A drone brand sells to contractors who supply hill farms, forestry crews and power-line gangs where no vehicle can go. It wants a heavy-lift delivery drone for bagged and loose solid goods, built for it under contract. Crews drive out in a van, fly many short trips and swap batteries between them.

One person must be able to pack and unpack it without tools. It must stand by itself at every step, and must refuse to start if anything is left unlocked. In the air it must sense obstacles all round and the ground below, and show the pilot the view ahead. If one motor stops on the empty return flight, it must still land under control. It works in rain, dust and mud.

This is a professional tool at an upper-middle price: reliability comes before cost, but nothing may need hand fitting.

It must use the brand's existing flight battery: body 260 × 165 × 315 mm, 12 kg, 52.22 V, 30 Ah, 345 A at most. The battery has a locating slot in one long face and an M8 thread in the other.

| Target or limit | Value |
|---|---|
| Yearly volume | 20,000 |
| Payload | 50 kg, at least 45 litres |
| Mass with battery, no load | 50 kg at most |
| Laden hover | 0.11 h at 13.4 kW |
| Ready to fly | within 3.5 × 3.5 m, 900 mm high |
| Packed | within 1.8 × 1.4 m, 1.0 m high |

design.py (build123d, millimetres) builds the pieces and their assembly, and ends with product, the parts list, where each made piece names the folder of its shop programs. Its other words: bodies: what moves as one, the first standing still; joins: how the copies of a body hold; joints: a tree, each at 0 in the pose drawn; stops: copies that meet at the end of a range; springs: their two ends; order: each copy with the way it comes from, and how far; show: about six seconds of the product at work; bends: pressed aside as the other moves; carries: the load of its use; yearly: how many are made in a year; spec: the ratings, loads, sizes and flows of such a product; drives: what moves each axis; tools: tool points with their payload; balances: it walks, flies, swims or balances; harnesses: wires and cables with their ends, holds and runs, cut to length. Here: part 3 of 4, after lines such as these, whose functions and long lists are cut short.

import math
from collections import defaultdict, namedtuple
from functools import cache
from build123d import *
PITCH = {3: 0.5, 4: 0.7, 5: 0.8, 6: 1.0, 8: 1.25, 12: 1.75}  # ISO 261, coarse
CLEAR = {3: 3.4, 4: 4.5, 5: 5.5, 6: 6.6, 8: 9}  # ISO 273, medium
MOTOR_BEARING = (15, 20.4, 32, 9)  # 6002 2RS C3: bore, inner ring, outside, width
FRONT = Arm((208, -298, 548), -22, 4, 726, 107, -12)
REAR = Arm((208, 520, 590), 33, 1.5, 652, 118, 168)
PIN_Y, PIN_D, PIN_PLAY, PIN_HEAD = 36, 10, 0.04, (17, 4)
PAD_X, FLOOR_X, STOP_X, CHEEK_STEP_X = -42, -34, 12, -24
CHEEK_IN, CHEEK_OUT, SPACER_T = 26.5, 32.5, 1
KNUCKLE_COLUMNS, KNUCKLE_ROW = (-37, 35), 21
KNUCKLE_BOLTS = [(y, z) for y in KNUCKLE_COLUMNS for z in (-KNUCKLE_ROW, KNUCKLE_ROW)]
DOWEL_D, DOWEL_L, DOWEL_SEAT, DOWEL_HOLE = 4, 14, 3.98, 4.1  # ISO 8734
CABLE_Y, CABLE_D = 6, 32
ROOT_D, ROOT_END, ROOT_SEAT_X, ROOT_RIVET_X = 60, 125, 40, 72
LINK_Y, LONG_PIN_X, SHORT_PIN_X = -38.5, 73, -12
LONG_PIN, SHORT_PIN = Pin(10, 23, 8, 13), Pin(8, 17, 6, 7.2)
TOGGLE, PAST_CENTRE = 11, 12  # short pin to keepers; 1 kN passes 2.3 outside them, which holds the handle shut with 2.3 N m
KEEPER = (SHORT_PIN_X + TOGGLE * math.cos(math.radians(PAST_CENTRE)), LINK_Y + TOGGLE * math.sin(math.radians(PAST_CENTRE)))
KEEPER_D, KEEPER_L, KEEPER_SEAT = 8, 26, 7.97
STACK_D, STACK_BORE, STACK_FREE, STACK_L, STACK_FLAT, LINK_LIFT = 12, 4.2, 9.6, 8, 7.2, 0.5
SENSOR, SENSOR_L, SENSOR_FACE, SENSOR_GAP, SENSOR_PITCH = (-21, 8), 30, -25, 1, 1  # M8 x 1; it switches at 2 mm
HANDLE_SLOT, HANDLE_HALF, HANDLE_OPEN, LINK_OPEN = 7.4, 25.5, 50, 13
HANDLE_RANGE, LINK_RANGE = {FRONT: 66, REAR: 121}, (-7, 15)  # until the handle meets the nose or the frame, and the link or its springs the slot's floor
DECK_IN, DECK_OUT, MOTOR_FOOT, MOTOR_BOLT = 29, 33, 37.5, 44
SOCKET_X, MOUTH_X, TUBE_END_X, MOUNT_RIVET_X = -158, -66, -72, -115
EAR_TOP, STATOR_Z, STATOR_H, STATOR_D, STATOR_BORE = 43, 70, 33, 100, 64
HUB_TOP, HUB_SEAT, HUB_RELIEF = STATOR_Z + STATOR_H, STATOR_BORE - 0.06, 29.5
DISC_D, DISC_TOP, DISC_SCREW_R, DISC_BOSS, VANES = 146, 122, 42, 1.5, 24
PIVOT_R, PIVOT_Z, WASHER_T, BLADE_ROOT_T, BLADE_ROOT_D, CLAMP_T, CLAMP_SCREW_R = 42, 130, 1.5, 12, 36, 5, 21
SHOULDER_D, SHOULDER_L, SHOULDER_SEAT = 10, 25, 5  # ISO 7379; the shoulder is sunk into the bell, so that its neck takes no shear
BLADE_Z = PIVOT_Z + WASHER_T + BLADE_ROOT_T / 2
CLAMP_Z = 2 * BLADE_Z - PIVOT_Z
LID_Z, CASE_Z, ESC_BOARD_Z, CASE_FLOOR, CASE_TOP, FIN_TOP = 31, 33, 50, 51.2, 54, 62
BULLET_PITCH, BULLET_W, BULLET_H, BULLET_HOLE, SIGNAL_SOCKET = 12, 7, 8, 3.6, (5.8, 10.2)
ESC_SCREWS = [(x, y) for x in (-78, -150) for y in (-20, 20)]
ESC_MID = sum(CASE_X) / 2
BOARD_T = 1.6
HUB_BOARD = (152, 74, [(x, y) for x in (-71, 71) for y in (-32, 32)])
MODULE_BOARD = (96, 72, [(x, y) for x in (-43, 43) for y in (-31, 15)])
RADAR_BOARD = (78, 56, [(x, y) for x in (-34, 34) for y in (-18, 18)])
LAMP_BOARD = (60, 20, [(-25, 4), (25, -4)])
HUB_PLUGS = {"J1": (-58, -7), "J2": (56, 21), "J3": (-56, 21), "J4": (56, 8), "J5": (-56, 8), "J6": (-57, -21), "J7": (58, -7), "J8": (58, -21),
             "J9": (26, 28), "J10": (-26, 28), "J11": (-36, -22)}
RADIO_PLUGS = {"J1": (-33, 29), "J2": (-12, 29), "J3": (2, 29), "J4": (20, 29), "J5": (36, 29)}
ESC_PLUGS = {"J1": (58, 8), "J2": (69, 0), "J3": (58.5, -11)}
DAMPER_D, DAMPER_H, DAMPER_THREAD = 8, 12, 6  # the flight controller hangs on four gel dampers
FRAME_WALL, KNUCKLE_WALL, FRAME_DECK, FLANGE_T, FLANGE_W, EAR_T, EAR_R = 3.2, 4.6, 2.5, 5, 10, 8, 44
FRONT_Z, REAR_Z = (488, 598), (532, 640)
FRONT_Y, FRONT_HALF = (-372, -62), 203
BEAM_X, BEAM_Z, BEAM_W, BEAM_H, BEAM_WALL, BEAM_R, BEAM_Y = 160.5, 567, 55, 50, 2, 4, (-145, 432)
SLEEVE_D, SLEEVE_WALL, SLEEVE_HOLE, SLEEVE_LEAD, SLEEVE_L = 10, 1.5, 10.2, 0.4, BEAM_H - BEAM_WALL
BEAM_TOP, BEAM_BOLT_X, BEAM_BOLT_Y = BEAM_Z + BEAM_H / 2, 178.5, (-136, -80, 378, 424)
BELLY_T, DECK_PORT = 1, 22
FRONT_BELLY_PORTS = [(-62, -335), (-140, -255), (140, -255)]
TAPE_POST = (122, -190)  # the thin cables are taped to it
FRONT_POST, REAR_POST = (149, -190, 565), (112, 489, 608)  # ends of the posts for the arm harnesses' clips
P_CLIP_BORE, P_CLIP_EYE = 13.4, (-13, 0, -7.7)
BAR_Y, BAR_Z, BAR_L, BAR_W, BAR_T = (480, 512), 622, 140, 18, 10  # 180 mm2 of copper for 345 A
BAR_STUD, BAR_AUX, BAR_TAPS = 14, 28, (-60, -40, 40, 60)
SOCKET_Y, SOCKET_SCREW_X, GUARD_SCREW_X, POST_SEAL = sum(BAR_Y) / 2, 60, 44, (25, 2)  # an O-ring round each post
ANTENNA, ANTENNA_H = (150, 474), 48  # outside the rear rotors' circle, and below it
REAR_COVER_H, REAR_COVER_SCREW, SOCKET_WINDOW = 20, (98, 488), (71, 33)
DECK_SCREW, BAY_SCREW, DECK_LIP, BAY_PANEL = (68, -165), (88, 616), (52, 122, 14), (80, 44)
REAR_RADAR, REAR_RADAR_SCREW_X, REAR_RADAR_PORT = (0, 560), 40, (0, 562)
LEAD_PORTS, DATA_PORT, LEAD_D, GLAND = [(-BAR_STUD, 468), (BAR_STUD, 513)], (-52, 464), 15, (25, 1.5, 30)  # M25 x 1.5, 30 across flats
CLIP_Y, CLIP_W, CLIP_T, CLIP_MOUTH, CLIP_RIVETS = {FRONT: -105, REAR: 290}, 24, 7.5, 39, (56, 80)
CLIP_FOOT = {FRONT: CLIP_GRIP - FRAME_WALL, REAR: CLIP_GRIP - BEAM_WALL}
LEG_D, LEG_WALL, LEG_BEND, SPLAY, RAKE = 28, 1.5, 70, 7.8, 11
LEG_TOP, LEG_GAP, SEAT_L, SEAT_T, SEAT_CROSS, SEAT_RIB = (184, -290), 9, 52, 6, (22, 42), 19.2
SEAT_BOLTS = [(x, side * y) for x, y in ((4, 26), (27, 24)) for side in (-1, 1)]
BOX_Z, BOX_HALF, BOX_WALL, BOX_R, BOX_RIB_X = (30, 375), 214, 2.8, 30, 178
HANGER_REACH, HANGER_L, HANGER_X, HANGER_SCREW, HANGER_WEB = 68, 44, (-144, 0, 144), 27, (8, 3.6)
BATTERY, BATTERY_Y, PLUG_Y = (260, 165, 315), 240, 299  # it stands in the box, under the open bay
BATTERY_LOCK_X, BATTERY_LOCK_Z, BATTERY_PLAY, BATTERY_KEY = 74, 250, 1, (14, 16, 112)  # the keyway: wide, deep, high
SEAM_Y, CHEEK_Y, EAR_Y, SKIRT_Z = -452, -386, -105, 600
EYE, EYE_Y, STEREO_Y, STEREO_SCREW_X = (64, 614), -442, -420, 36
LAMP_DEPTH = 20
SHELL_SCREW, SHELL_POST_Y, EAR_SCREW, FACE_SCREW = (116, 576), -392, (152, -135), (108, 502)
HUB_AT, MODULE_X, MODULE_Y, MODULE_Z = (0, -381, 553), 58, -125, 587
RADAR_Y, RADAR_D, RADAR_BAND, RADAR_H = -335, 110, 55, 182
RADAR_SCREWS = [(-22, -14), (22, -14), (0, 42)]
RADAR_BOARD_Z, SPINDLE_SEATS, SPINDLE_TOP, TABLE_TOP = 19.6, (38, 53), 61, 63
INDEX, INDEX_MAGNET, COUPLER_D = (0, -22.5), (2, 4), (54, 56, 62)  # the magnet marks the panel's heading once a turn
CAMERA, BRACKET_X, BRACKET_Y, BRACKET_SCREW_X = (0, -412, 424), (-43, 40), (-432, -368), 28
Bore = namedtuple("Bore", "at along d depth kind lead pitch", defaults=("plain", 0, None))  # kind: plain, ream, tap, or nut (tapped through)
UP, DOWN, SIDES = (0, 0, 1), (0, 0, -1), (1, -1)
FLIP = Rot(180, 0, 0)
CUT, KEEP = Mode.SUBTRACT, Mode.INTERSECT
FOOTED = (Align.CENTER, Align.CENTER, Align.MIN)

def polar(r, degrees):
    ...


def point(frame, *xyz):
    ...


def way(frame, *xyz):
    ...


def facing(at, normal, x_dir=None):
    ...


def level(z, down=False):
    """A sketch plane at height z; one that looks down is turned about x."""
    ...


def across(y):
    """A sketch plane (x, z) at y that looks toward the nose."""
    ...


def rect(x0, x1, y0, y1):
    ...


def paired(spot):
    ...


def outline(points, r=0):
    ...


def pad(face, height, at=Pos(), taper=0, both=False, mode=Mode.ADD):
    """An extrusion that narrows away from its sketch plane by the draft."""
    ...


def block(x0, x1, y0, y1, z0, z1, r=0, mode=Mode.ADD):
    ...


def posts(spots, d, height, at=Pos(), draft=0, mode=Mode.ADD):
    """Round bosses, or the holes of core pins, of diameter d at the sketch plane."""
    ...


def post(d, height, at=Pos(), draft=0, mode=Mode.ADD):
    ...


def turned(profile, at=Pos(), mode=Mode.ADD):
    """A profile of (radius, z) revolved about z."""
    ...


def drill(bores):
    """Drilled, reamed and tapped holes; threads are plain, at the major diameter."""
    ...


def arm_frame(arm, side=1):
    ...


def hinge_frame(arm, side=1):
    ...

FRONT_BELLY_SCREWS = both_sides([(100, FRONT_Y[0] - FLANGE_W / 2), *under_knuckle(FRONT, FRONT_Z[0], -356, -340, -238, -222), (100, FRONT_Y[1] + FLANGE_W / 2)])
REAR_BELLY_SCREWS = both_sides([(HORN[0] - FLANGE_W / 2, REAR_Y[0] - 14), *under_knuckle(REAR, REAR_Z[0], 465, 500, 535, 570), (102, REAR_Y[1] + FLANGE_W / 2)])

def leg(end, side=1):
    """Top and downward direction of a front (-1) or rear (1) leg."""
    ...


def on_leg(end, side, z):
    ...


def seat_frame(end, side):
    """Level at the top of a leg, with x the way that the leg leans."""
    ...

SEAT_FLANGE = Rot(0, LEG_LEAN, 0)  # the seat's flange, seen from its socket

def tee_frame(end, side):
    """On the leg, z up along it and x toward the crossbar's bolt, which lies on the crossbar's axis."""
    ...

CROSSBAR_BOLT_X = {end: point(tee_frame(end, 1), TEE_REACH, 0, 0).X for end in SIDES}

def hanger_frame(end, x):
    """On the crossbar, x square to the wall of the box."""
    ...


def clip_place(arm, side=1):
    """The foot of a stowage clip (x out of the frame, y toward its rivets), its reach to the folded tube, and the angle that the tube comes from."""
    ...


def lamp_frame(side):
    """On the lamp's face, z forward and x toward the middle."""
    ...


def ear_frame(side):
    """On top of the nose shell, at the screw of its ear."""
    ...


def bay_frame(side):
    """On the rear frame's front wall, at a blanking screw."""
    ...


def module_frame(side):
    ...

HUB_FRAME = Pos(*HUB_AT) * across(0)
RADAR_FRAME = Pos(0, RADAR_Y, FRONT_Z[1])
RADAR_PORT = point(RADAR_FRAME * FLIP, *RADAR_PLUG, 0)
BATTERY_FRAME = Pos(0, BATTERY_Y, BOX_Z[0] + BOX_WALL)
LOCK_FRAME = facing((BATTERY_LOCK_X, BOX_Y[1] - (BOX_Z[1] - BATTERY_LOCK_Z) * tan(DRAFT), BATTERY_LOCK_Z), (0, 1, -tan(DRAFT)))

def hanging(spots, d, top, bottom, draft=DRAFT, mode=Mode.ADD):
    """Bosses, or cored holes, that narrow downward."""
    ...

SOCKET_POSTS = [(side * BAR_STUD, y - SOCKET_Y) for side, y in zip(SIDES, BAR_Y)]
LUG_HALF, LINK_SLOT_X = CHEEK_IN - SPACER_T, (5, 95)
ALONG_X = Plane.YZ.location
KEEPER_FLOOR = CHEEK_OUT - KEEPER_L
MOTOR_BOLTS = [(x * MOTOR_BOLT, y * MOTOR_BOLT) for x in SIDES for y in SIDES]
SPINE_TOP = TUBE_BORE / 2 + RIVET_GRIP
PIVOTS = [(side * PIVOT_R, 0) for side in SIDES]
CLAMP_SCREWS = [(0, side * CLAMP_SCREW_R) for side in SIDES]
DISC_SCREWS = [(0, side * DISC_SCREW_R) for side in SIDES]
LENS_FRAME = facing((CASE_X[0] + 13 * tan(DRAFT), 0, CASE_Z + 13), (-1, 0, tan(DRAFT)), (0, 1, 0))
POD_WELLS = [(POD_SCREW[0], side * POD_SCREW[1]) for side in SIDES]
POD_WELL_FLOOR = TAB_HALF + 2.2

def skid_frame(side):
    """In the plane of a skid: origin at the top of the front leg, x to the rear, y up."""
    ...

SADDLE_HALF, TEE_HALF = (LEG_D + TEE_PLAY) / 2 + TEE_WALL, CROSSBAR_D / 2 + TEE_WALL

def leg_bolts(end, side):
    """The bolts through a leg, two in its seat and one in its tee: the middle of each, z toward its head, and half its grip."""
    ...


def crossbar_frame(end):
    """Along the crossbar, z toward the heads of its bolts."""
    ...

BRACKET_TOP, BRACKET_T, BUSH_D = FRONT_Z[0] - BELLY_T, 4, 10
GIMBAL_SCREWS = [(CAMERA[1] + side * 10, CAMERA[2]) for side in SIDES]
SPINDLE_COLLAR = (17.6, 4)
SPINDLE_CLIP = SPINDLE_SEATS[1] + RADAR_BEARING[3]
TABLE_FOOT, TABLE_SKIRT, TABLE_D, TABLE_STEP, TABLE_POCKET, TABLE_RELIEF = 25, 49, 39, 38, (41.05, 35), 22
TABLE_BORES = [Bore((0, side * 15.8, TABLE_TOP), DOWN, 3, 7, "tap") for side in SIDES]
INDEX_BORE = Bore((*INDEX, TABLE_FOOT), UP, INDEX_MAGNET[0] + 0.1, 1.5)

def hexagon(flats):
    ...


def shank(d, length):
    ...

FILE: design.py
def make_post_seal():
    bore, cord = POST_SEAL
    with BuildPart() as seal:
        Torus((bore + cord) / 2, cord / 2)
    return seal.part


def make_cable_gland():
    d, _, flats = GLAND
    with BuildPart() as gland:
        post(d, 9)
        pad(hexagon(flats), 5, FLIP)
        post(d, 26, FLIP)
        pad(hexagon(flats), 11, level(-9, down=True))
        post(LEAD_D + 0.4, 40, level(-30), mode=CUT)
    return gland.part


def make_thin_nut(d, flats, high):
    with BuildPart() as nut:
        pad(hexagon(flats), high)
        post(d, high, mode=CUT)
    return nut.part


def make_damper():
    with BuildPart() as damper:
        turned([*shank(3, DAMPER_THREAD), (DAMPER_D / 2, 0), (DAMPER_D / 2, DAMPER_H), (1.5, DAMPER_H), (1.5, DAMPER_H - DAMPER_THREAD), (0, DAMPER_H - DAMPER_THREAD)])
    return damper.part


FUSE_LEAD = (-6, -19, -10)


def make_supply_fuse():
    with BuildPart() as fuse:
        block(-4, 4, -12, 4, -1, 0)
        block(-6, 6, -26, -11, -18, 0, r=2)
        post(CLEAR[4], 1, level(-1), mode=CUT)
    return fuse.part


def make_battery_socket():
    with BuildPart() as socket:
        block(-69, 69, -31, 31, 0, 10, r=6)
        pad(outline(rect(-52, 52, -27, 27), 6), 11, level(10), 8)
        with Locations((0, 0, 21)), GridLocations(8, 0, 10, 1):
            Box(2, 22, 14, align=FOOTED)  # contact blades
        hanging(SOCKET_POSTS, 18, 0, BAR_Z + BAR_T - REAR_Z[1], 0)
        for spot in SOCKET_POSTS:
            turned(rect(POST_SEAL[0] / 2 - 0.4, POST_SEAL[0] / 2 + 2.4, 0, 1.5), Pos(*spot), CUT)
        drill([*[Bore((x, y, BAR_Z + BAR_T - REAR_Z[1]), UP, 8, 14) for x, y in SOCKET_POSTS], *[Bore((side * GUARD_SCREW_X, 0, 21), DOWN, 3, 8) for side in SIDES]])
        posts(paired((SOCKET_SCREW_X, 0)), CLEAR[4], 10, mode=CUT)
    return socket.part


BATTERY_LOCK = BATTERY_FRAME.inverse() * LOCK_FRAME * level(-BOX_WALL, down=True)


def make_battery():
    wide, long, high = BATTERY
    with BuildPart() as battery:
        block(-wide / 2, wide / 2, -long / 2, long / 2, 0, high, r=16)
        with Locations((0, -long / 2, 80)), GridLocations(22, 0, 9, 1):
            Box(10, 8, 200, align=FOOTED, mode=CUT)  # cooling channels
        pad(outline([(-90, high - 8), (-70, high + 38), (70, high + 38), (90, high - 8), (70, high - 8), (58, high + 24), (-58, high + 24), (-70, high - 8)], 4), 24, across(2))
        posts([(0, -55)], 18, 2, level(high))  # power button
        block(-62, 62, PLUG_Y - BATTERY_Y - 14, PLUG_Y - BATTERY_Y + 14, high - 20, high, r=5, mode=CUT)
        block(-BATTERY_KEY[0] / 2, BATTERY_KEY[0] / 2, -long / 2, BATTERY_KEY[1] - long / 2, 0, BATTERY_KEY[2], mode=CUT)
        post(30, 30, BATTERY_LOCK)
        post(8, 20, BATTERY_LOCK, mode=CUT)
    return battery.part


PLUG_H = 28


def make_battery_plug():
    with BuildPart() as plug:
        block(-62, 62, -14, 14, -20, 0, r=5)
        block(-66, 66, -17, 17, 0, PLUG_H, r=7)
    return plug.part


def make_battery_lock():
    with BuildPart() as knob:
        turned([*shank(8, 16), (11, 0), (9, 12), (20, 14), (20, 24), (0, 25)])
        posts([polar(23, 60 * k) for k in range(6)], 14, 20, level(10), mode=CUT)
    return knob.part


ANTENNA_STEM = 24


def make_antenna():
    with BuildPart() as antenna:
        post(46, ANTENNA_H - 8, level(8), 2)
        fillet(antenna.edges().sort_by(Axis.Z)[-1], 14)
        turned([(0, -ANTENNA_STEM), (6, -ANTENNA_STEM), (6, 0), (20, 0), (25, 4), (25, 12), (0, 12)])
    return antenna.part


def make_aerial():
    """A flat housing on a clip that goes round the leg."""
    with BuildPart() as aerial:
        block(12, 36, -16, 16, -26, 26, r=5)
        post(LEG_D + 6, 40, level(-20))
        post(LEG_D, 80, level(-40), mode=CUT)
        block(-20, 0, -1, 1, -40, 40, mode=CUT)
    return aerial.part


def make_rear_radar():
    with BuildPart() as radar:
        pad(outline(rect(-93, 93, -27, 27), 10), 44, FLIP, 3)
        fillet(radar.edges().group_by(Axis.Z)[0], 5)
        hanging(paired((REAR_RADAR_SCREW_X, 0)), 4, 0, -10, 0, CUT)
    return radar.part


def make_stereo_camera():
    with BuildPart() as camera:
        block(-73, 73, -7, 7, -3, 0, r=3)
        block(-26, 26, -9, 7, -16, -3, r=2)
        for side in SIDES:
            block(side * EYE[0] - 9, side * EYE[0] + 9, -7, 7, -12, -3, r=3)
        posts(paired((EYE[0], 0)), 13, STEREO_Y - EYE_Y - 0.5)
        posts(paired((STEREO_SCREW_X, 0)), 3.2, 3, level(-3), mode=CUT)
    return camera.part


def make_gimbal_motor():
    with BuildPart() as motor:
        post(30, 18, Plane.YZ.offset(BRACKET_X[0] + BRACKET_T).location)
        posts(paired((10, 0)), 3, 7, Plane.YZ.offset(BRACKET_X[0] + BRACKET_T).location, mode=CUT)
        post(8.1, 12, Plane.YZ.offset(-33).location, mode=CUT)
    return motor.part


def make_pilot_camera():
    with BuildPart() as camera:
        Box(40, 36, 36)
        fillet(camera.edges(), 9)
        post(8, 14, Plane.YZ.offset(-33).location)
        turned([(0, 16), (14, 16), (14, 27), (11, 27), (9, 24), (0, 25)], across(0))
    return camera.part


def make_radar_stator():
    with BuildPart() as stator:
        top = SPINDLE_SEATS[0] - SPINDLE_COLLAR[1]
        turned([(7.53, RADAR_BOARD_Z), (14, RADAR_BOARD_Z), (14, 26), (17.5, 26), (17.5, top - 1), (9, top - 1), (9, top), (7.53, top)])
    return stator.part


def make_radar_panel():
    with BuildPart() as panel:
        post(TABLE_D, 3, level(TABLE_TOP))
        block(-43, 43, -7, 7, TABLE_TOP + 3, RADAR_H - 10, r=3)
        posts([bore.at[:2] for bore in TABLE_BORES], CLEAR[3], 3, level(TABLE_TOP), mode=CUT)
    return panel.part


# ======================================================================== Putting it together
# Every machine screw that has no lock nut goes in with thread locker, which the joins leave out
PLACES, BODIES = defaultdict(list), defaultdict(list, frame=[])
ORDER, JOINS, JOINTS, STOPS, SPRINGS, DRIVES, HARNESSES = [], [], [], [], [], [], []
SPREAD, SPIN, STOW, UNHOOK, FOLD, TUCK = {}, {}, {}, {}, {}, {}
UNLATCH = {angle: {} for angle in (10, 28, HANDLE_OPEN)}  # at dead centre, slack, and clear of the hooks
OUT, BACK, AHEAD, AFT = (1, 0, 0), (-1, 0, 0), (0, -1, 0), (0, 1, 0)
BLADE_FOLD, BLADE_STOW = 120, 86
BLADE_TUCK = {FRONT: (140, 38), REAR: (38, -30)}  # how the upper and the lower pair are turned on the folded arm
LUG_T, MAIN_LUG_T = 1, 3  # cable lugs under the terminal screws

# name, arm, side, sense of the upper rotor (1: anticlockwise from above), headings of the upper and of the lower blades
ARMS = [("front right", FRONT, 1, 1, (52, 227), (179, -29)), ("front left", FRONT, -1, -1, (128, -47), (1, 209)),
        ("rear right", REAR, 1, -1, (163, -43), (-11, -67)), ("rear left", REAR, -1, 1, (144, -11), (-49, 158))]


def fit(steps, piece, places, body="frame", source=UP, travel=40, via=()):
    """Places copies of a piece; each comes in from source, in its own axes, after the further moves via. Gives the names of the copies."""
    names, last = [], None
    for at in places if isinstance(places, list) else [places]:
        PLACES[piece].append(at)
        names.append(f"{piece}-{len(PLACES[piece])}")
        BODIES[body].append(names[-1])
        comes = [round(v, 6) for v in way(at, *source)]
        if comes != last:
            steps.append({"put": [], "path": [[travel * v for v in comes], *map(list, via)]} if via else {"put": [], "from": comes, "travel": travel})
        steps[-1]["put"].append(names[-1])
        last = comes
    return names if isinstance(places, list) else names[0]


def fit_group(steps, name, own, source, travel):
    steps += [{"group": name, "steps": own}, {"put": [f"@{name}"], "from": list(source), "travel": travel}]


def together(steps):
    """The last two steps are one: the parts of a bought unit."""
    last = steps.pop()
    steps[-1]["put"] += last["put"]


def fit_bearing(steps, piece, at, inner_body, outer_body, source):
    rings = fit(steps, f"{piece} inner ring", at, inner_body, source), fit(steps, f"{piece} outer ring", at, outer_body, source)
    together(steps)
    return rings


def join(how, *pairs):
    JOINS.extend([a, b, how] for a, b in pairs)


def riveted(rivets, *pieces):
    join("stake", *[(rivet, piece) for rivet in rivets for piece in pieces])


def hinge(name, on, at, **more):
    JOINTS.append({"name": name, "type": "hinge", "on": on, "moves": name, "at": list(at.position), "axis": list(way(at, *UP)), **more})


def at_spots(frame, spots, z=0, turn=Pos()):
    return [frame * Pos(x, y, z) * turn for x, y in spots]


def wrapped(degrees):
    return (degrees + 180) % 360 - 180


def hub_angles(headings, arm, side, up):
    """The hub's angle on its motor, and how far the first blade is folded (the second as far the other way)."""
    first, second = (up * (heading - 90 - side * (arm.sweep - 90)) for heading in headings)
    folded = wrapped(first - second + 180) / 2
    return first - folded, folded


def build_frame():
    fit(ORDER, "Front frame", Pos())
    for side, beam in ((1, "Right beam"), (-1, "Left beam")):
        own = []
        fit(own, beam, Pos(side * BEAM_X, 0, BEAM_Z))
        fit(own, "Crush sleeve", [Pos(side * BEAM_BOLT_X, y, BEAM_TOP - SLEEVE_L) for y in BEAM_BOLT_Y], travel=55)
        fit_group(ORDER, f"{beam.lower()} with sleeves", own, (0, 1, 0), 110)
    fit(ORDER, "Rear frame", Pos(), source=(0, 1, 0), travel=100)
    bolts = [(side * BEAM_BOLT_X, y) for side in SIDES for y in BEAM_BOLT_Y]
    fit(ORDER, "Screw M6x65", at_spots(Pos(), bolts, FRONT_Z[1]), travel=115)
    fit(ORDER, "Nut M6", at_spots(Pos(), bolts, BEAM_Z - BEAM_H / 2, FLIP), travel=70)
    fit(ORDER, "Button screw M4x10", at_spots(level(FRONT_Z[1]), paired(DECK_SCREW)) + [bay_frame(side) for side in SIDES])
    for _, arm, side, *_ in ARMS:
        clip = clip_place(arm, side)[0]
        jaws = fit(ORDER, "Front clip" if arm is FRONT else "Rear clip", clip, source=OUT)
        wall = "Front frame-1" if arm is FRONT else "Right beam-1" if side > 0 else "Left beam-1"
        riveted(fit(ORDER, "Clip rivet", at_spots(clip, [(CLIP_FOOT[arm], y) for y in CLIP_RIVETS], turn=ALONG_X)), jaws, wall)


BARS = [Pos(0, y, BAR_Z) * Rot(0, 0, 90 - 90 * side) for side, y in zip(SIDES, BAR_Y)]  # plus, minus


def build_electrics():
    socket = Pos(0, SOCKET_Y, REAR_Z[1])
    fit(ORDER, "Post seal", at_spots(socket, SOCKET_POSTS, 0.75))
    fit(ORDER, "Battery socket", socket)
    fit(ORDER, "Screw M4x16", at_spots(socket, paired((SOCKET_SCREW_X, 0)), 10))
    fit(ORDER, "Socket guard", socket)
    fit(ORDER, "Screw M3x8", at_spots(socket, paired((GUARD_SCREW_X, 0)), 23))
    fit(ORDER, "Bus carrier", Pos(0, SOCKET_Y, BAR_Z + BAR_T), source=DOWN, travel=110)
    fit(ORDER, "Bus bar", BARS, source=DOWN, travel=110)
    fit(ORDER, "Screw M8x20", [bar * Pos(BAR_STUD, 0) * FLIP for bar in BARS], travel=120)
    fit(ORDER, "Screw M8x12", [bar * Pos(-BAR_STUD, 0, -MAIN_LUG_T) * FLIP for bar in BARS], travel=120)
    fit(ORDER, "Screw M5x8", [bar * Pos(x, 0, -LUG_T) * FLIP for bar in BARS for x in BAR_TAPS], travel=120)
    fit(ORDER, "Supply fuse", BARS[0] * Pos(BAR_AUX, 0), source=DOWN, travel=110)
    fit(ORDER, "Screw M4x8", [bar * Pos(BAR_AUX, 0, -LUG_T) * FLIP for bar in BARS], travel=120)
    fit(ORDER, "Distribution board", HUB_FRAME)
    fit(ORDER, "Screw M3x8", at_spots(HUB_FRAME, HUB_BOARD[2], BOARD_T))
    fit(ORDER, "Damper", at_spots(module_frame(-1), MODULE_BOARD[2]), travel=120)
    for at, board in ((module_frame(1), "Radio board"), (module_frame(-1) * level(DAMPER_H), "Avionics board")):
        fit(ORDER, board, at, travel=120)
        fit(ORDER, "Module case", at * level(BOARD_T), travel=120)
        fit(ORDER, "Screw M3x10", at_spots(at, MODULE_BOARD[2], BOARD_T + 3), travel=120)
    cover = level(REAR_Z[1])
    fit(ORDER, "Rear cover", cover, travel=60)
    fit(ORDER, "Button screw M4x10", at_spots(cover, paired(REAR_COVER_SCREW), REAR_COVER_H))
    fit(ORDER, "Positioning antenna", at_spots(cover, paired(ANTENNA), REAR_COVER_H), travel=70)


def build_radar():
    at, steps, drive, table = RADAR_FRAME, [], [], []
    base = fit(steps, "Radar base", at)
    board = fit(drive, "Radar board", at * level(RADAR_BOARD_Z, down=True))
    stator, coil = fit(drive, "Radar stator", at), fit(drive, "Coupler fixed coil", at * level(RADAR_BOARD_Z))
    fit_group(steps, "radar drive", drive, UP, 70)
    fit(steps, "Screw M3x8", at_spots(at, RADAR_BOARD[2], RADAR_BOARD_Z), travel=70)
    spindle = fit(steps, "Radar spindle", at, travel=80)
    hub = fit(table, "Radar table", at, "radar")
    magnets = fit(table, "Radar magnet ring", at * level(TABLE_FOOT + 1), "radar", DOWN)
    turning = fit(table, "Coupler turning coil", at * level(TABLE_FOOT), "radar", DOWN)
    index = fit(table, "Index magnet", at * Pos(INDEX_BORE.at) * level(INDEX_BORE.depth, down=True), "radar")
    for z, source in zip(SPINDLE_SEATS, (DOWN, UP)):
        inner, outer = fit_bearing(table, "Radar bearing", at * level(z), "frame", "radar", source)
        join("press", (inner, spindle), (outer, hub))  # the inner rings are a push fit between collar and circlip
    fit_group(steps, "radar table", table, UP, 60)
    join("snap", (fit(steps, "Circlip", at * level(SPINDLE_CLIP)), spindle))
    fit(steps, "Radar panel", at, "radar")
    fit(steps, "Screw M3x8", [at * Pos(bore.at) * level(3) for bore in TABLE_BORES], "radar", travel=130)
    join("glue", (fit(steps, "Radome", at * level(RADAR_BAND), travel=140), base), (stator, spindle), (magnets, hub), (turning, hub), (index, hub))
    join("solder", (stator, board), (coil, board))
    join("press", (spindle, base))
    fit_group(ORDER, "radar unit", steps, UP, 60)
    fit(ORDER, "Screw M4x10", at_spots(at, RADAR_SCREWS, -FRAME_DECK, FLIP), travel=130)
    hinge("radar", "frame", at)
    DRIVES.append({"joint": "radar", "by": [stator, magnets], "rated": 0.08, "peak": 0.2, "speed": 5400})


def build_motor(steps, name, arm_body, at, turn):
    own, bell_steps, spun = [], [], at * Rot(0, 0, turn)
    hub = fit(own, "Stator hub", at, arm_body)
    bearings = [fit_bearing(own, "Motor bearing", at * level(MOTOR_FOOT), name, arm_body, DOWN)]
    fit(own, "Bearing spacer", at * level(MOTOR_FOOT + MOTOR_BEARING[3]), name, travel=70)
    bearings.append(fit_bearing(own, "Motor bearing", at * level(HUB_TOP - MOTOR_BEARING[3]), name, arm_body, UP))
    stator = fit(own, "Stator", at, arm_body, travel=50)
    bell = fit(bell_steps, "Bell", spun, name)
    magnets, shaft = fit(bell_steps, "Magnet ring", spun, name, DOWN), fit(bell_steps, "Motor shaft", spun, name, travel=120)
    fit_group(own, f"{name} bell", bell_steps, way(at, *UP), 90)
    join("snap", (fit(own, "Circlip", spun * level(MOTOR_FOOT, down=True), name, travel=10), shaft))
    join("press", (shaft, bell), *[(inner, shaft) for inner, _ in bearings], *[(outer, hub) for _, outer in bearings])
    join("glue", (stator, hub), (magnets, bell))
    fit_group(steps, f"{name} motor", own, way(at, *UP), 50)
    fit(steps, "Screw M5x14", at_spots(at, MOTOR_BOLTS, EAR_TOP), arm_body, travel=120)
    hinge(name, arm_body, at * level(BLADE_Z))
    DRIVES.append({"joint": name, "by": [stator, magnets], "rated": 11, "peak": 15, "speed": 15000})  # 101 kg hover: 1,450 rpm and 8 N m


def build_propeller(name, at, turn, folded, sense, up, stowed):
    spun = at * Rot(0, 0, turn)
    fit(ORDER, "Fan disc", spun * level(DISC_TOP, down=True), name, DOWN)
    fit(ORDER, "Screw M3x10", at_spots(spun, DISC_SCREWS, DISC_TOP), name)
    fit(ORDER, "Blade washer", at_spots(spun, PIVOTS, PIVOT_Z), name)
    pivots = [(f"{name} blade {k + 1}", spun * Rot(0, 0, 180 * k) * Pos(PIVOT_R, 0, BLADE_Z), SIDES[k]) for k in range(2)]
    blades = [fit(ORDER, "CCW blade" if sense > 0 else "CW blade", pivot * Rot(0, 0, sign * folded) * level(0, down=up < 0), body, (0, 0, up)) for body, pivot, sign in pivots]
    washers = fit(ORDER, "Blade washer", at_spots(spun, PIVOTS, CLAMP_Z - WASHER_T), name)
    fit(ORDER, "Blade clamp", spun * level(CLAMP_Z), name)
    fit(ORDER, "Screw M5x16", at_spots(spun, CLAMP_SCREWS, CLAMP_Z + CLAMP_T), name)
    fit(ORDER, "Blade bolt", at_spots(spun, PIVOTS, PIVOT_Z - SHOULDER_SEAT), name, travel=50)
    for (body, pivot, sign), blade, washer in zip(pivots, blades, washers):
        hinge(body, name, pivot, range=[-BLADE_FOLD - sign * folded, BLADE_FOLD - sign * folded], holds_by=[washer, blade])
        SPREAD[body], STOW[body] = -sign * folded, sign * (BLADE_STOW - folded)
    SPIN[name] = sense * up * (360 + sense * up * (stowed - 90 - turn) % 360)


def esc_frame(motor):
    return motor * Rot(-90, 0, 0)

def esc_board_frame(motor):
    return esc_frame(motor) * Pos(ESC_MID, 0, ESC_BOARD_Z) * FLIP


def build_esc(steps, name, body, motor):
    at, own = esc_frame(motor), []
    case = fit(own, "ESC case", at, body)
    sheet = fit(own, "Thermal pad", at, body, DOWN)
    board, lid = fit(own, "ESC board", esc_board_frame(motor), body), fit(own, "ESC lid", at, body, DOWN)
    resin = fit(own, "Potting", at, body, DOWN)
    own[-1] = {"put": [resin], "in_place": "poured"}
    join("glue", (sheet, case), (lid, case), (resin, lid), (resin, board), (fit(own, "ESC lens", at * LENS_FRAME, body), case))
    fit_group(steps, f"{name} controller", own, way(at, *UP), 60)
    fit(steps, "Screw M3x30", at_spots(at, ESC_SCREWS, CASE_TOP), body)


def cable_clip_frame(arm, side):
    (x, y, z), turn = (FRONT_POST, 0) if arm is FRONT else (REAR_POST, 82)
    return Pos(side * x, y, z) * Rot(0, 0, 90 + side * (turn - 90))


def toggle_pose(opened):
    """The link's swing and the springs' give with the handle so far open, while the keepers lie in their hooks."""
    reach, along, across_link = Vector(LONG_PIN_X, LINK_Y) - Vector(KEEPER), *polar(TOGGLE, PAST_CENTRE - opened)
    give = max(math.sqrt(reach.length**2 - across_link**2) + along - (LONG_PIN_X - SHORT_PIN_X), -LINK_LIFT)
    return round(math.degrees((reach.Y + across_link) / (LONG_PIN_X - SHORT_PIN_X + give - along)), 2), round(give, 2)


def build_arm(place, arm, side, sense, *headings):
    body, link, spring, handle, steps = f"{place} arm", f"{place} latch link", f"{place} latch spring", f"{place} latch handle", []
    at, pod = hinge_frame(arm, side), arm_frame(arm, side) * Pos(arm.length, 0)
    rotors = [(f"{place} {word} rotor", pod * level(0, down=up < 0), *hub_angles(blades, arm, side, up), up) for word, up, blades in zip(("upper", "lower"), SIDES, headings)]
    mount = fit(steps, "Motor mount", pod, body)
    fit(steps, "Arm grommet", pod * Pos(TUBE_END_X, 0) * ALONG_X, body, DOWN, 110)
    tube = fit(steps, "Front tube" if arm is FRONT else "Rear tube", arm_frame(arm, side), body, BACK, 100)
    root = fit(steps, "Arm root", at, body, BACK, 100)
    join("glue", (tube, mount), (tube, root))
    for holder, seat in ((mount, pod * Pos(MOUNT_RIVET_X, 0)), (root, at * Pos(ROOT_RIVET_X, 0))):
        riveted(fit(steps, "Rivet", [seat * turn * level(SPINE_TOP) for turn in (Pos(), FLIP)], body), holder, tube)
    for name, motor, turn, *_ in rotors:
        build_motor(steps, name, body, motor, turn)
    for name, motor, *_ in rotors:
        build_esc(steps, name, body, motor)
    long_pin, short_pin = at * Pos(LONG_PIN_X, LINK_Y), at * Pos(SHORT_PIN_X, LINK_Y)
    pivot = fit(steps, "Long pin", long_pin, link, DOWN, 50)
    rod = fit(steps, "Latch link", short_pin * Pos(SHORT_PIN.flats / 2, 0) * Rot(0, 90, 0), spring, DOWN, 90)
    seat = long_pin * Pos(LONG_PIN.flats / 2, 0) * Rot(0, 90, 0)
    stack = fit(steps, "Latch spring", seat, link, travel=20)
    fit(steps, "Nut M4", seat * level(STACK_L), spring, travel=20)  # it sets the latch's pull
    lever_steps = []
    lever = fit(lever_steps, "Latch handle", at, handle)
    fit(lever_steps, "Short pin", short_pin, spring, DOWN)
    fit_group(steps, f"{place} handle", lever_steps, way(at, 0, -1, 0), 40)
    fit(steps, "Screw M4x12", short_pin * Pos(-SHORT_PIN.flats / 2, 0) * Rot(0, -90, 0), spring)
    upright = level(0, down=way(at, *UP).Z < 0)
    for y in KNUCKLE_COLUMNS:
        join("press", (fit(ORDER, "Dowel", at * Pos(PAD_X - (KNUCKLE_WALL + DOWEL_L) / 2, y) * ALONG_X), "Front frame-1" if arm is FRONT else "Rear frame-1"))
        fit(ORDER, "Backing bar", at * Pos(PAD_X - KNUCKLE_WALL, y) * upright * Rot(0, 0, 180) * ALONG_X, travel=8, via=[(0, 0, -120)])
    fork = []
    knuckle = fit(fork, "Knuckle", at)
    fit(fork, "Latch sensor", at * Pos(SENSOR_FACE, *SENSOR) * ALONG_X, source=DOWN)
    fit(fork, "Sensor nut", at * Pos(FLOOR_X, *SENSOR) * ALONG_X)
    fit_group(ORDER, f"{place} fork", fork, way(at, *OUT), 40)
    fit(ORDER, "Screw M6x22", [at * Pos(FLOOR_X, y, z) * ALONG_X for y, z in KNUCKLE_BOLTS], travel=80)
    fit_group(ORDER, body, steps, way(at, *OUT), 80)
    pin = at * Pos(0, PIN_Y) * upright
    fit(ORDER, "Hinge spacer", [at * Pos(0, PIN_Y, z) for z in (LUG_HALF, -CHEEK_IN)], source=(0, 1, 0), travel=25)
    fit(ORDER, "Main bolt", pin * level(CHEEK_OUT), travel=80)
    fit(ORDER, "Flange screw M6x12", pin * level(-CHEEK_OUT, down=True), travel=14)
    keepers = fit(ORDER, "Keeper pin", [at * Pos(*KEEPER) * turn * level(KEEPER_FLOOR) for turn in (Pos(), FLIP)], handle, travel=KEEPER_L + 1)
    join("press", *[(keeper, lever) for keeper in keepers])
    fit(ORDER, "Cable clip", cable_clip_frame(arm, side), source=DOWN, travel=100)
    fit(ORDER, "Screw M4x8", cable_clip_frame(arm, side) * level(-2, down=True), travel=100)
    for name, motor, turn, folded, up in rotors:
        fit(ORDER, "Pod cover", esc_frame(motor), body, travel=90)
        fit(ORDER, "Screw M3x10", at_spots(esc_frame(motor), POD_WELLS, POD_WELL_FLOOR), body, travel=80)
        build_propeller(name, motor, turn, folded, sense * up, up, -up * math.copysign(130, way(at, *UP).Z))
    TUCK.update({name: SPIN[name] + side * angle for (name, *_), angle in zip(rotors, BLADE_TUCK[arm])})
    for opened, move in UNLATCH.items():
        move[handle], (move[link], move[spring]) = -opened, toggle_pose(opened)
    UNHOOK[link], FOLD[body] = LINK_OPEN, arm.fold
    # Open, the latch holds the arm; folded, the stowage clip does; between the two it is led by hand
    hinge(body, "frame", at * Pos(0, PIN_Y), range=[0, arm.fold], after={handle: -HANDLE_OPEN, link: LINK_OPEN}, holds_by=[keepers[0], knuckle])
    hinge(link, body, long_pin, range=list(LINK_RANGE), after={handle: -HANDLE_OPEN}, holds_by="hand")
    JOINTS.append({"name": spring, "type": "slide", "on": link, "moves": spring, "at": list(long_pin.position), "axis": list(way(at, *BACK)),
                   "range": [-LINK_LIFT, STACK_L - STACK_FLAT], "after": {handle: -HANDLE_OPEN}})
    SPRINGS.append({"copy": stack, "from": [link, list(seat.position)], "to": [spring, list(point(seat, 0, 0, STACK_L))]})
    # Hooked, handle, link and springs move as one toggle; the handle turns alone only with the link swung out
    hinge(handle, spring, short_pin, range=[-HANDLE_RANGE[arm], 0], after={link: LINK_OPEN}, holds_by=[keepers[0], knuckle])
    STOPS.extend([{"joint": body, "at": 0, "between": [root, knuckle]}, {"joint": spring, "at": -LINK_LIFT, "between": [rod, pivot]},
                  {"joint": handle, "at": 0, "between": [lever, rod]}])


def aerial_frame(side):
    return facing(on_leg(-1, side, 404), -leg(-1, side)[1], -way(tee_frame(-1, side), *OUT))


def build_undercarriage():
    fit(ORDER, "Front belly plate", level(FRONT_Z[0] - BELLY_T), source=DOWN)
    fit(ORDER, "Screw M4x6", at_spots(Pos(), FRONT_BELLY_SCREWS, FRONT_Z[0] - BELLY_T, FLIP))
    fit(ORDER, "Belly grommet", at_spots(Pos(), FRONT_BELLY_PORTS, FRONT_Z[0] - BELLY_T), source=DOWN)
    own, under = [], REAR_Z[0] - BELLY_T
    fit(own, "Rear belly plate", level(under))
    fit(own, "Rear radar", Pos(*REAR_RADAR, under), source=DOWN)
    fit(own, "Screw M4x8", at_spots(Pos(*REAR_RADAR), paired((REAR_RADAR_SCREW_X, 0)), REAR_Z[0]))
    fit(own, "Cable gland", at_spots(Pos(), LEAD_PORTS, under), source=DOWN)
    fit(own, "Gland nut", at_spots(Pos(), LEAD_PORTS, REAR_Z[0]))
    fit(own, "Belly grommet", Pos(*DATA_PORT, under), source=DOWN)
    fit_group(ORDER, "rear belly", own, DOWN, 40)
    fit(ORDER, "Screw M4x6", at_spots(Pos(), REAR_BELLY_SCREWS, under, FLIP))
    bracket = fit(ORDER, "Camera bracket", Pos(), source=DOWN)
    fit(ORDER, "Screw M4x10", at_spots(Pos(), paired((BRACKET_SCREW_X, FRONT_Y[0] - 5)), BRACKET_TOP - BRACKET_T, FLIP))
    motor, camera = fit(ORDER, "Gimbal motor", Pos(CAMERA), source=OUT, travel=90), fit(ORDER, "Pilot camera", Pos(CAMERA), "camera", OUT)
    together(ORDER)
    fit(ORDER, "Screw M3x8", [Pos(BRACKET_X[0], y, z) * ALONG_X * FLIP for y, z in GIMBAL_SCREWS])
    join("press", (fit(ORDER, "Cable bush", Pos(BRACKET_X[0], *CAMERA[1:]) * ALONG_X, source=DOWN, travel=15), bracket))
    hinge("camera", "frame", Pos(CAMERA) * ALONG_X, range=[-30, 90])
    DRIVES.append({"joint": "camera", "by": [motor, camera], "rated": 0.03, "peak": 0.06, "speed": 120})
    for side in SIDES:
        own = []
        skid = fit(own, "Skid" if side > 0 else "Left skid", skid_frame(side))
        fit(own, "Tee", [tee_frame(end, side) for end in SIDES], source=OUT)
        join("clamp", (fit(own, "Radio aerial", aerial_frame(side), travel=200), skid))
        for end in SIDES:
            fit(own, "Leg seat", seat_frame(end, side) * SEAT_FLANGE.inverse(), travel=60)
            fit(own, "Screw M4x45", [at * level(half) for at, half in leg_bolts(end, side)], travel=50)
            fit(own, "Nut M4", [at * level(-half, down=True) for at, half in leg_bolts(end, side)], travel=12)
        fit_group(ORDER, "right legs" if side > 0 else "left legs", own, DOWN, 40)
        for seat in (seat_frame(end, side) for end in SIDES):
            for x, y in SEAT_BOLTS:
                fit(ORDER, "Screw M6x14", seat * Pos(x, y, -SEAT_T) * FLIP, travel=20, via=[way(seat, 0, 4 * y, 0), (0, 0, -600)])
    for end in (-1, 1):
        own, hangers = [], [hanger_frame(end, x) for x in HANGER_X]
        bar = crossbar_frame(end)
        fit(own, "Crossbar" if end < 0 else "Rear crossbar", bar)
        for at in hangers:
            fit(own, "Box hanger", at, source=(0, 0, -end), travel=420)
        fit(own, "Screw M4x35", [at * across(-TEE_HALF) for at in hangers])
        fit(own, "Nut M4", [at * across(TEE_HALF) * FLIP for at in hangers])
        fit_group(ORDER, "front crossbar" if end < 0 else "rear crossbar", own, way(bar, *AHEAD), 60)
        fit(ORDER, "Screw M4x35", at_spots(bar, paired((CROSSBAR_BOLT_X[end], 0)), TEE_HALF))
        fit(ORDER, "Nut M4", at_spots(bar, paired((CROSSBAR_BOLT_X[end], 0)), -TEE_HALF, FLIP), travel=15)
        if end < 0:
            fit(ORDER, "Cargo box", Pos(), source=OUT, travel=520)
        for at in hangers:
            fit(ORDER, "Flange screw M6x10", [at * Pos(HANGER_REACH + BOX_WALL, side * HANGER_SCREW) * ALONG_X for side in SIDES],
                via=[(-at.position.X, -end * 230, 0), (0, 0, 700)])


def build_nose():
    own = []
    shell = fit(own, "Nose shell", Pos())
    join("press", *[(insert, shell) for insert in fit(own, "Insert M4", at_spots(across(SEAM_Y), paired(FACE_SCREW)))])  # pressed in hot
    eyes = across(STEREO_Y) * Pos(0, EYE[1])
    fit(own, "Stereo camera", eyes, source=DOWN, travel=60)
    fit(own, "Tapping screw", at_spots(eyes, paired((STEREO_SCREW_X, 0)), -3, FLIP))
    fit_group(ORDER, "nose", own, AHEAD, 340)
    fit(ORDER, "Screw M4x10", at_spots(across(SHELL_POST_Y - 2.5), paired(SHELL_SCREW)), travel=80)
    fit(ORDER, "Button screw M4x10", [ear_frame(side) for side in SIDES])


def build_face():
    own = []
    cover = fit(own, "Front cover", Pos())
    join("glue", *[(lens, cover) for lens in fit(own, "Lamp lens", [lamp_frame(side) for side in SIDES])])
    fit(own, "Lamp board", [lamp_frame(side) * level(-LAMP_DEPTH - BOARD_T) for side in SIDES], source=DOWN)
    fit(own, "Tapping screw", [at for side in SIDES for at in at_spots(lamp_frame(side), LAMP_BOARD[2], -LAMP_DEPTH - BOARD_T, FLIP)])
    fit_group(ORDER, "face", own, AHEAD, 40)
    fit(ORDER, "Screw M4x10", at_spots(across(SEAM_Y - 3), paired(FACE_SCREW)), travel=60)


PLUG_FRAME = Pos(0, PLUG_Y, BATTERY_FRAME.position.Z + BATTERY[2])


def build_battery():
    battery = fit(ORDER, "Battery", BATTERY_FRAME, travel=780)
    fit(ORDER, "Battery lock", LOCK_FRAME, travel=80)
    join("press", (fit(ORDER, "Battery plug", PLUG_FRAME, travel=460), battery))  # its contact springs and its own latch hold it


build_frame()
build_electrics()
build_radar()
for row in ARMS:
    build_arm(*row)
for entry in JOINTS:  # an arm folds with its own blades stowed, and with those of the rear arm on its side
    if entry["name"] in FOLD:
        own_end, hand, _ = entry["name"].split()
        stowed = STOW | {rotor: wrapped(angle) for rotor, angle in SPIN.items()}
        entry["after"] |= {joint: angle for joint, angle in stowed.items() if joint.startswith((f"{own_end} {hand}", f"rear {hand}"))}
build_nose()
build_undercarriage()
build_face()
build_battery()


# ======================================================================== Wiring
# Rails
#   VBAT  52.22 V from the battery, which has the fuse, the precharge and the power switch: 257 A in laden hover, 345 A at most.
#         Two 95 mm2 leads reach the bus bars; each speed controller has its own AWG10 pair from them, and an 80 A fuse:
#         38 A at the front and 27 A at the rear in laden hover. The flight controller shares the 345 A out by the currents they report.
#         The distribution board takes 1.2 A through a 5 A fuse on the plus bar.
#   +12V  3 A, distribution board, 2 A fuse ahead: the avionics alone.
#   +12VB 3 A, distribution board, 2 A fuse ahead: both radars and the lamps; the gimbal and the latch sensors, through resettable fuses.
#   +5V   2 A, avionics board: radio board and stereo camera. Each board makes its own 3.3 V; the positioning antennas get theirs up the coax.
# Motors and sensors
#   8 lift motors: an ESC board each (six 100 V 300 A switches, a shunt in each phase, limit 77 A), by its plugged phase leads.
#     Each has a throttle wire of its own from the flight controller; CAN carries only reports, at 125 kbit/s, which the star of stubs bears.
#   Radar motor, Hall sensors and index: on the radar board, fed by the radar cable; the turning panel through the rotary coupler and the panel's lead.
#   Gimbal motor, encoder and camera: avionics board J4, by the gimbal cable. Stereo camera: avionics board J3.
#   4 latch sensors: distribution board J2 to J5, in the arm's harness; an open latch blocks arming. Rear radar: J8.
#   The radar, camera and radio firmware, and the handset, are left out
#   No brakes and no stop button: the handset stops the motors, and the battery's button cuts the supply.
CAN = [("GND", "black"), ("CANH", "yellow"), ("CANL", "green")]
FREE_LENGTHS = {  # of the runs of each kind of harness
    "phases": [127], "front arm": [66, 82, 697, 880, 400, 140, 51, 65, 51, 65], "rear arm": [47, 61, 755, 765, 310, 105, 51, 65, 51, 65],
    "red battery lead": [92, 270], "black battery lead": [91, 315], "panel": [52], "battery data": [1040, 330], "hub supply": [90, 100, 758, 305],
    "rear radar": [920, 315], "main radar": [280], "avionics": [360], "radio": [85], "stereo camera": [475], "gimbal": [175, 198], "lamp": [170],
    "right positioning coax": [770], "left positioning coax": [902], "right aerial coax": [335], "left aerial coax": [435]}


def xyz(vector):
    return [round(v, 3) for v in vector]


def socket(board, ref, **more):
    return {"board": board, "ref": ref, **more}


def terminal(on, by, at, out, row, **more):
    return {"on": on, "by": by, "at": xyz(at), "out": xyz(Vector(out).normalized()), "row": xyz(row), **more}


def ring(pole, x, size, out, **more):
    return terminal(f"Bus bar-{pole + 1}", f"ring M{size}", (x, BAR_Y[pole], BAR_Z), out, DOWN, **more)


def bullets(board, motor, ref, **more):
    """Booted 4 mm plugs in the sockets of a speed controller."""
    at = esc_board_frame(motor) * Pos(*ESC_PLUGS[ref], BOARD_T + BULLET_H)
    return terminal(board, "bullet", at.position, way(at, *UP), way(at, 0, -1, 0), pitch=BULLET_PITCH, mm2=6, amps=70, keyed="by colour", **more)


def hub(ref):
    return socket("Distribution board-1", ref, keyed="by colour and reach")


def signals(a, b, nets, size="AWG26", amps=0.1, first=1):
    return [[net, f"{a}.{first + k}", f"{b}.{k + 1}", f"{size} {colour} PTFE", amps] for k, (net, colour) in enumerate(nets)]


def harness(name, after, ends, runs, holds=None, **conductors):
    """A run is (from, points, to), or with its cover as a fourth."""
    lengths = next(row for kind, row in FREE_LENGTHS.items() if set(kind.split()) <= set(name.split()))
    runs = [{"via": [a, length, *map(xyz, points), b], **({"cover": cover[0]} if cover else {})} for length, (a, points, b, *cover) in zip(lengths, runs)]
    HARNESSES.append({"name": name, "after": after, "ends": ends, "holds": holds or {}, "runs": runs, **conductors})


def on_side(side, *points):
    return [(side * x, y, z) for x, y, z in points]


def through_beam(side, x, z):
    return on_side(side, *[(x, y, z) for y in (BEAM_Y[1], 240, 50, BEAM_Y[0] + 20)])


def to_hub(ref, x, z):
    """Through the window of the front frame, and round to a plug of the distribution board."""
    plug = point(HUB_FRAME, *HUB_PLUGS[ref], 0)
    side = math.copysign(1, plug.X)
    return [*on_side(side, (x, FRONT_Y[0] + 22, z), (x, FRONT_Y[0] - 25, z)), ((side * x + plug.X) / 2, -422, (z + plug.Z) / 2), (plug.X, -405, plug.Z)]


def taped(side, z):
    return {"tape": {"by": "tape", "on": "Front frame-1", "at": [side * (TAPE_POST[0] - 6), TAPE_POST[1], z], "along": AHEAD}}


def arm_harness(k, place, arm, side):
    at, pod, clip = hinge_frame(arm, side), arm_frame(arm, side) * Pos(arm.length, 0), cable_clip_frame(arm, side)
    fitted = {"after": f"@{place} arm"}
    turns = range(9)  # the slack for folding lies in the tube as an open coil
    tube = [point(at, PAD_X - 12, CABLE_Y, 0), point(at, -15, CABLE_Y, 0), point(at, 30, 4, 0),
            *[point(at, 100 + (arm.length - 250) * n / turns[-1], *polar(14, 90 * side * n)) for n in turns]]
    amps = 38 if arm is FRONT else 27
    ends = {"hub": hub(f"J{k + 2}") | fitted, "latch": terminal(f"Latch sensor-{k + 1}", "M5 3", point(at, SENSOR_FACE - SENSOR_L, *SENSOR), way(at, *BACK), way(at, *UP), **fitted)}
    holds = {"grommet": {"by": f"Arm grommet-{k + 1}", "at": xyz(point(pod, (TUBE_END_X + MOUTH_X) / 2, 0, 0)), "along": xyz(way(pod, *OUT))},
             "clip": {"by": f"Cable clip-{k + 1}", "at": xyz(point(clip, *P_CLIP_EYE)), "along": xyz(way(clip, *AFT))}}
    if arm is FRONT:
        ends |= {"plus": ring(0, side * BAR_TAPS[2], 5, (side * 0.5, -0.5, -0.7), **LUG, **fitted), "minus": ring(1, side * BAR_TAPS[2], 5, (side * 0.5, 0, -0.9), **LUG, **fitted)}
        holds |= {"fork": {"at": [side * 88, 470, 568], "along": [side * 0.8, 0, -0.6]}}
        runs = [("plus", [], "fork"), ("minus", [], "fork"), ("fork", on_side(side, (128, 464, 557)) + through_beam(side, 147, 555), "clip", "braid"),
                ("clip", on_side(side, (128, -240, 551)) + tube, "grommet", "braid"),
                ("clip", on_side(side, (128, -165, 545), (108, -165, 530), (100, -190, 527), (98, -280, 535)) + to_hub(f"J{k + 2}", 110, 546), "hub", "twisted"),
                ("latch", on_side(side, (112, -290, 556), (116, -240, 567)), "clip")]
    else:
        ends |= {"plus": ring(0, side * BAR_TAPS[3], 5, (side, -0.1, -0.3), **LUG, **fitted), "minus": ring(1, side * BAR_TAPS[3], 5, (side, 0, -0.4), **LUG, **fitted)}
        holds |= taped(side, 580)
        runs = [("plus", [], "clip"), ("minus", [], "clip"), ("clip", tube, "grommet", "braid"),
                ("clip", on_side(side, (88, 470, 596), (96, 457, 586), (132, 455, 582)) + through_beam(side, 144, 582), "tape", "twisted"),
                ("tape", on_side(side, (95, -235, 568), (85, -300, 555)) + to_hub(f"J{k + 2}", 98, 544), "hub", "twisted"),
                ("latch", on_side(side, (110, 508, 580), (84, 494, 590)), "clip")]
    wires = signals("hub", "latch", [("+12VS", "brown"), ("GND", "blue"), (f"LATCH{k + 1}", "black")], first=9)
    for n, word in enumerate(("upper", "lower")):
        board, motor = f"ESC board-{2 * k + n + 1}", pod * level(0, down=n)
        step = f"@{place} {word} rotor controller"
        ends |= {word: bullets(board, motor, "J1", after=step), f"{word}_can": socket(board, "J3", after=step, keyed="by colour")}
        runs += [("grommet", [point(motor, -46, 6, 5)], word), ("grommet", [point(motor, -46, 12, -9)], f"{word}_can", "twisted")]
        wires += [["VBAT", "plus.1", f"{word}.1", "AWG10 red silicone", amps], ["GND", "minus.1", f"{word}.2", "AWG10 black silicone", amps],
                  *signals("hub", f"{word}_can", [*CAN, (f"THROTTLE{2 * k + n + 1}>THROTTLE", "white")], first=4 * n + 1)]
        harness(f"{place} {word} phases", step,
                {"board": bullets(board, motor, "J2"),
                 "motor": terminal(f"Stator-{2 * k + n + 1}", "lead", point(motor, *polar(42, 70), STATOR_Z - 5), way(motor, *DOWN), way(motor, *polar(1, -20), 0), pitch=6)},
                [("board", [point(motor, *p) for p in ((-20, 14, 0), (-3, 8, 0), (13, 26, 6), (14, 41, 36))], "motor")],
                wires=[[phase, f"board.{m + 1}", f"motor.{m + 1}", f"AWG10 {colour} silicone", 45] for m, (phase, colour) in enumerate(zip("UVW", ("yellow", "blue", "orange")))])
    harness(f"{place} arm", f"Arm root-{k + 1}", ends, runs, holds, wires=wires)


LUG = {"mm2": 16, "amps": 100}  # angled tube lugs, each crimped onto two AWG10 wires
for number, row in enumerate(ARMS):
    arm_harness(number, *row[:3])

OPEN = "@radar unit"  # the frames are still open from below, and the nose is off
for pole, (net, colour) in enumerate((("VBAT", "red"), ("GND", "black"))):
    x, y = LEAD_PORTS[pole]
    harness(f"{colour} battery lead", OPEN,
            {"bar": ring(pole, x, 8, (0, 2 * pole - 1, -1.8), mm2=95, amps=350),  # an angled lug, turned away from the other pole
             "plug": terminal("Battery plug-1", "screw", point(PLUG_FRAME, 2 * x, 0, PLUG_H), UP, OUT, mm2=95, amps=350, after="Battery plug-1", fitted_in_place=True)},
            [("bar", [], "gland"), ("gland", [(x, y - 22, 455), (2 * x, PLUG_Y + 22, 425)], "plug")],
            {"gland": {"by": f"Cable gland-{pole + 1}", "at": [x, y, REAR_Z[0] - 10], "along": DOWN, "after": "@rear belly"}},
            wires=[[net, "plug.1", "bar.1", f"95 mm2 {colour} silicone", 257]])
harness("battery data", OPEN, {"hub": hub("J11"), "plug": terminal("Battery plug-1", "JST GH 3", point(PLUG_FRAME, DATA_PORT[0], 0, PLUG_H), UP, OUT)},
        [("plug", [(DATA_PORT[0], PLUG_Y + 35, 435), (DATA_PORT[0], 435, 478), (*DATA_PORT, 520), (*DATA_PORT, 540), (-100, 456, 546), (-134, 452, 566), *through_beam(-1, 141, 568)], "tape", "sleeve"),
         ("tape", on_side(-1, (90, -235, 548)) + to_hub("J11", 100, 514), "hub", "twisted")], taped(-1, 560), wires=signals("hub", "plug", CAN))
harness("hub supply", "Distribution board-1",
        {"plus": terminal("Supply fuse-1", "lead", point(BARS[0] * Pos(BAR_AUX, 0), *FUSE_LEAD), BACK, AFT), "minus": ring(1, -BAR_AUX, 4, (0, 0.5, -0.9)), "hub": hub("J1")},
        [("plus", [(0, 457, 602)], "fork"), ("minus", [(-30, 520, 592), (-30, 500, 580), (-34, 475, 580)], "fork"), ("fork", [(-110, 456, 574), (-146, 452, 572), *through_beam(-1, 156, 572)], "tape", "twisted"),
         ("tape", on_side(-1, (88, -235, 558)) + to_hub("J1", 104, 534), "hub", "twisted")],
        {"fork": {"at": [-52, 457, 580], "along": [-1, 0, 0]}, **taped(-1, 570)},
        wires=[["VBAT", "plus.1", "hub.2", "AWG18 red silicone", 1.2], ["GND", "minus.1", "hub.1", "AWG18 black silicone", 1.2]])
harness("rear radar", OPEN, {"hub": hub("J8"), "radar": terminal("Rear radar-1", "JST GH 4", (*REAR_RADAR_PORT, REAR_Z[0] - BELLY_T), UP, OUT)},
        [("radar", [(15, 560, 565), (90, 530, 545), (155, 470, 568), *through_beam(1, 162, 570)], "tape", "twisted"),
         ("tape", on_side(1, (88, -235, 556)) + to_hub("J8", 100, 522), "hub", "twisted")], taped(1, 570), wires=signals("hub", "radar", [("+12VB", "red"), *CAN], amps=0.4))
harness("main radar", OPEN, {"hub": hub("J7"), "radar": socket("Radar board-1", "J1")},
        [("radar", [RADAR_PORT - (0, 0, 20), (50, -320, 545), *to_hub("J7", 92, 534)], "hub", "twisted")], wires=signals("hub", "radar", [("+12VB", "red"), *CAN], "AWG24", 1.5))
harness("avionics", "Avionics board-1", {"hub": hub("J6"), "board": socket("Avionics board-1", "J1", keyed="by colour")},
        [("board", [(-86, -160, 540), (-76, -220, 530), *to_hub("J6", 92, 524)], "hub", "twisted")],
        wires=signals("hub", "board", [("+12V", "red"), *CAN, ("+12VG", "orange"), *[(f"THROTTLE{k + 1}", "white") for k in range(8)]], amps=1))
harness("panel", "Radar panel-1",
        {"coil": terminal("Coupler turning coil-1", "lead", point(RADAR_FRAME, *polar(COUPLER_D[0] / 2 - 1, 60), TABLE_FOOT + 11), UP, (*polar(1, -30), 0), pitch=1.2),
         "panel": terminal("Radar panel-1", "JST GH 4", point(RADAR_FRAME, 16, 7, TABLE_TOP + 14), AFT, OUT)},
        [("coil", [], "panel", "twisted")], wires=signals("coil", "panel", [("+12VR", "red"), *CAN], amps=0.85))
harness("radio", OPEN, {"board": socket("Avionics board-1", "J2", keyed="by colour"), "radio": socket("Radio board-1", "J1", keyed="by colour")},
        [("board", [(-8, -154, 541)], "radio", "twisted")], wires=signals("board", "radio", [("+5V", "red"), ("GND", "black"), ("RADIO_TX", "white"), ("RADIO_RX", "blue")], amps=0.4))
harness("stereo camera", OPEN, {"board": socket("Avionics board-1", "J3", keyed="by colour"), "camera": terminal("Stereo camera-1", "JST GH 4", (-12, STEREO_Y + 9, EYE[1] - 9), DOWN, OUT)},
        [("board", [(-64, -160, 537), (-70, -240, 518), (-112, -350, 522), (-114, -400, 524), (-80, -436, 545), (-16, -425, 565)], "camera", "twisted")],
        wires=signals("board", "camera", [("+5V", "red"), ("GND", "black"), ("STEREO_TX", "white"), ("STEREO_RX", "blue")], amps=0.4))
harness("gimbal", OPEN, {"board": socket("Avionics board-1", "J4", keyed="by colour"), "gimbal": terminal("Gimbal motor-1", "JST SH 4", (BRACKET_X[0] + BRACKET_T, *CAMERA[1:]), BACK, AFT)},
        [("board", [(-47, -160, 537), (-54, -225, 500)], "tape", "sleeve"),
         ("tape", [(-60, -320, 499), (*FRONT_BELLY_PORTS[0], FRONT_Z[0]), (-68, -365, 440), (-68, -402, 425)], "gimbal", "sleeve")],
        {"tape": {"by": "tape", "on": "Front belly plate-1", "at": [-56, -270, FRONT_Z[0] + 2], "along": AHEAD}},
        wires=signals("board", "gimbal", [("+12VG", "red"), *CAN], "AWG28", 0.4))
for n, (side, word, gnss, link) in enumerate(((1, "right", "J4", "J5"), (-1, "left", "J3", "J2")), 1):
    gnss_x, link_x = (MODULE_X + RADIO_PLUGS[ref][0] for ref in (gnss, link))
    coax = [{"kind": "coax", "d": 1.37, "from": "aerial", "to": "radio"}]
    harness(f"{word} positioning coax", OPEN,
            {"radio": socket("Radio board-1", gnss, exit=AHEAD, keyed="by colour"),
             "aerial": terminal(f"Positioning antenna-{n}", "lead", (side * ANTENNA[0], ANTENNA[1], REAR_Z[1] + REAR_COVER_H - ANTENNA_STEM), DOWN, OUT)},
            [("aerial", [(side * ANTENNA[0], 464, 612), *through_beam(side, 160, 585), *on_side(side, (152, -165, 586), (115, -176, 587)), (gnss_x + side * 12, -176, 583)], "radio")], cables=coax)
    harness(f"{word} lamp", OPEN, {"hub": hub(f"J{8 + n}"), "lamp": socket(f"Lamp board-{n}", "J1")},
            [("hub", on_side(side, (26, -412, 578), (34, -444, 552), (62, -436, 556), (80, -446, 574)), "lamp", "twisted")],
            wires=signals("hub", "lamp", [("+12VB", "red"), ("LAMP", "black")], amps=0.2))
    aerial = aerial_frame(side)
    harness(f"{word} aerial coax", OPEN,
            {"radio": socket("Radio board-1", link, exit=AHEAD, keyed="by colour"), "aerial": terminal(f"Radio aerial-{n}", "SMA", point(aerial, 28, 0, 26), way(aerial, *UP), way(aerial, *OUT))},
            [("aerial", [*on_side(side, (218, -275, 468), (172, -245, 458), (140, -255, FRONT_Z[0]), (115, -248, 508)), (link_x - 20, -222, 520), (link_x, -192, 570)], "radio")], cables=coax)


# ======================================================================== Pieces
def made(material, finish, *names):
    return {name: {"folder": name.lower().replace(" ", "_"), "material": material, "finish": finish} for name in names}


def bought(name, material, finish, grams, *threads):
    return {"bought": name, "material": material, "finish": finish, "grams": grams, **({"threads": list(threads)} if threads else {})}


def thread(male, d, start, end, pitch=None):
    return {"male": male, "d": d, "pitch": pitch or PITCH[d], "from": list(start), "to": list(end)}


BLACK_PAINT, ANODISED, BLACK, GREY = "#1d1e21 paint", "#232428 anodised", "#1f2023 plastic", "#74787f plastic"
LIFT_MOTOR = "frameless brushless outrunner motor 10033, 48 KV, 52 V 4000 W"
RADAR_MOTOR = "frameless brushless outrunner motor 3507, 12 V 8 W, Hall sensors, board pins"
COUPLER = "rotary inductive power and data coupler, 12 V 12 W"
GIMBAL = "tilting gimbal camera with servo motor, encoder and video transmitter, 12 MP, 12 V 4 W"
CARBON = "carbon fibre tube 50 x 46 with an outer ply of glass, cut to {} and drilled"
GIMBAL_FACE = BRACKET_X[0] + BRACKET_T
PIECES = {
    **made("aluminium A380", BLACK_PAINT, "Front frame", "Rear frame", "Latch handle", "Motor mount", "Bell", "ESC case", "Leg seat"),
    **made("aluminium A380", "aluminium", "Stator hub", "Module case"),
    **made("aluminium A380", "#3c3f45 paint", "Radar base"),
    **made("aluminium 7075-T6", ANODISED, "Knuckle", "Arm root", "Blade clamp"),
    **made("aluminium 6063-T6", ANODISED, "Tee", "Box hanger", "Camera bracket"),
    **made("aluminium 6061-T6", ANODISED, "Right beam", "Left beam", "Skid", "Left skid", "Crossbar", "Rear crossbar"),
    **made("aluminium 6061-T6", "aluminium", "Radar spindle", "Radar table", "Crush sleeve", "Bearing spacer", "Backing bar"),
    **made("aluminium 5052-H32", ANODISED, "Front belly plate", "Rear belly plate"),
    **made("copper", "tin", "Bus bar"),
    **made("stainless steel 303", "stainless steel", "Motor shaft"),
    **made("stainless steel 420", "stainless steel", "Main bolt", "Long pin", "Short pin", "Latch link"),  # from quenched and tempered bar, 600 MPa
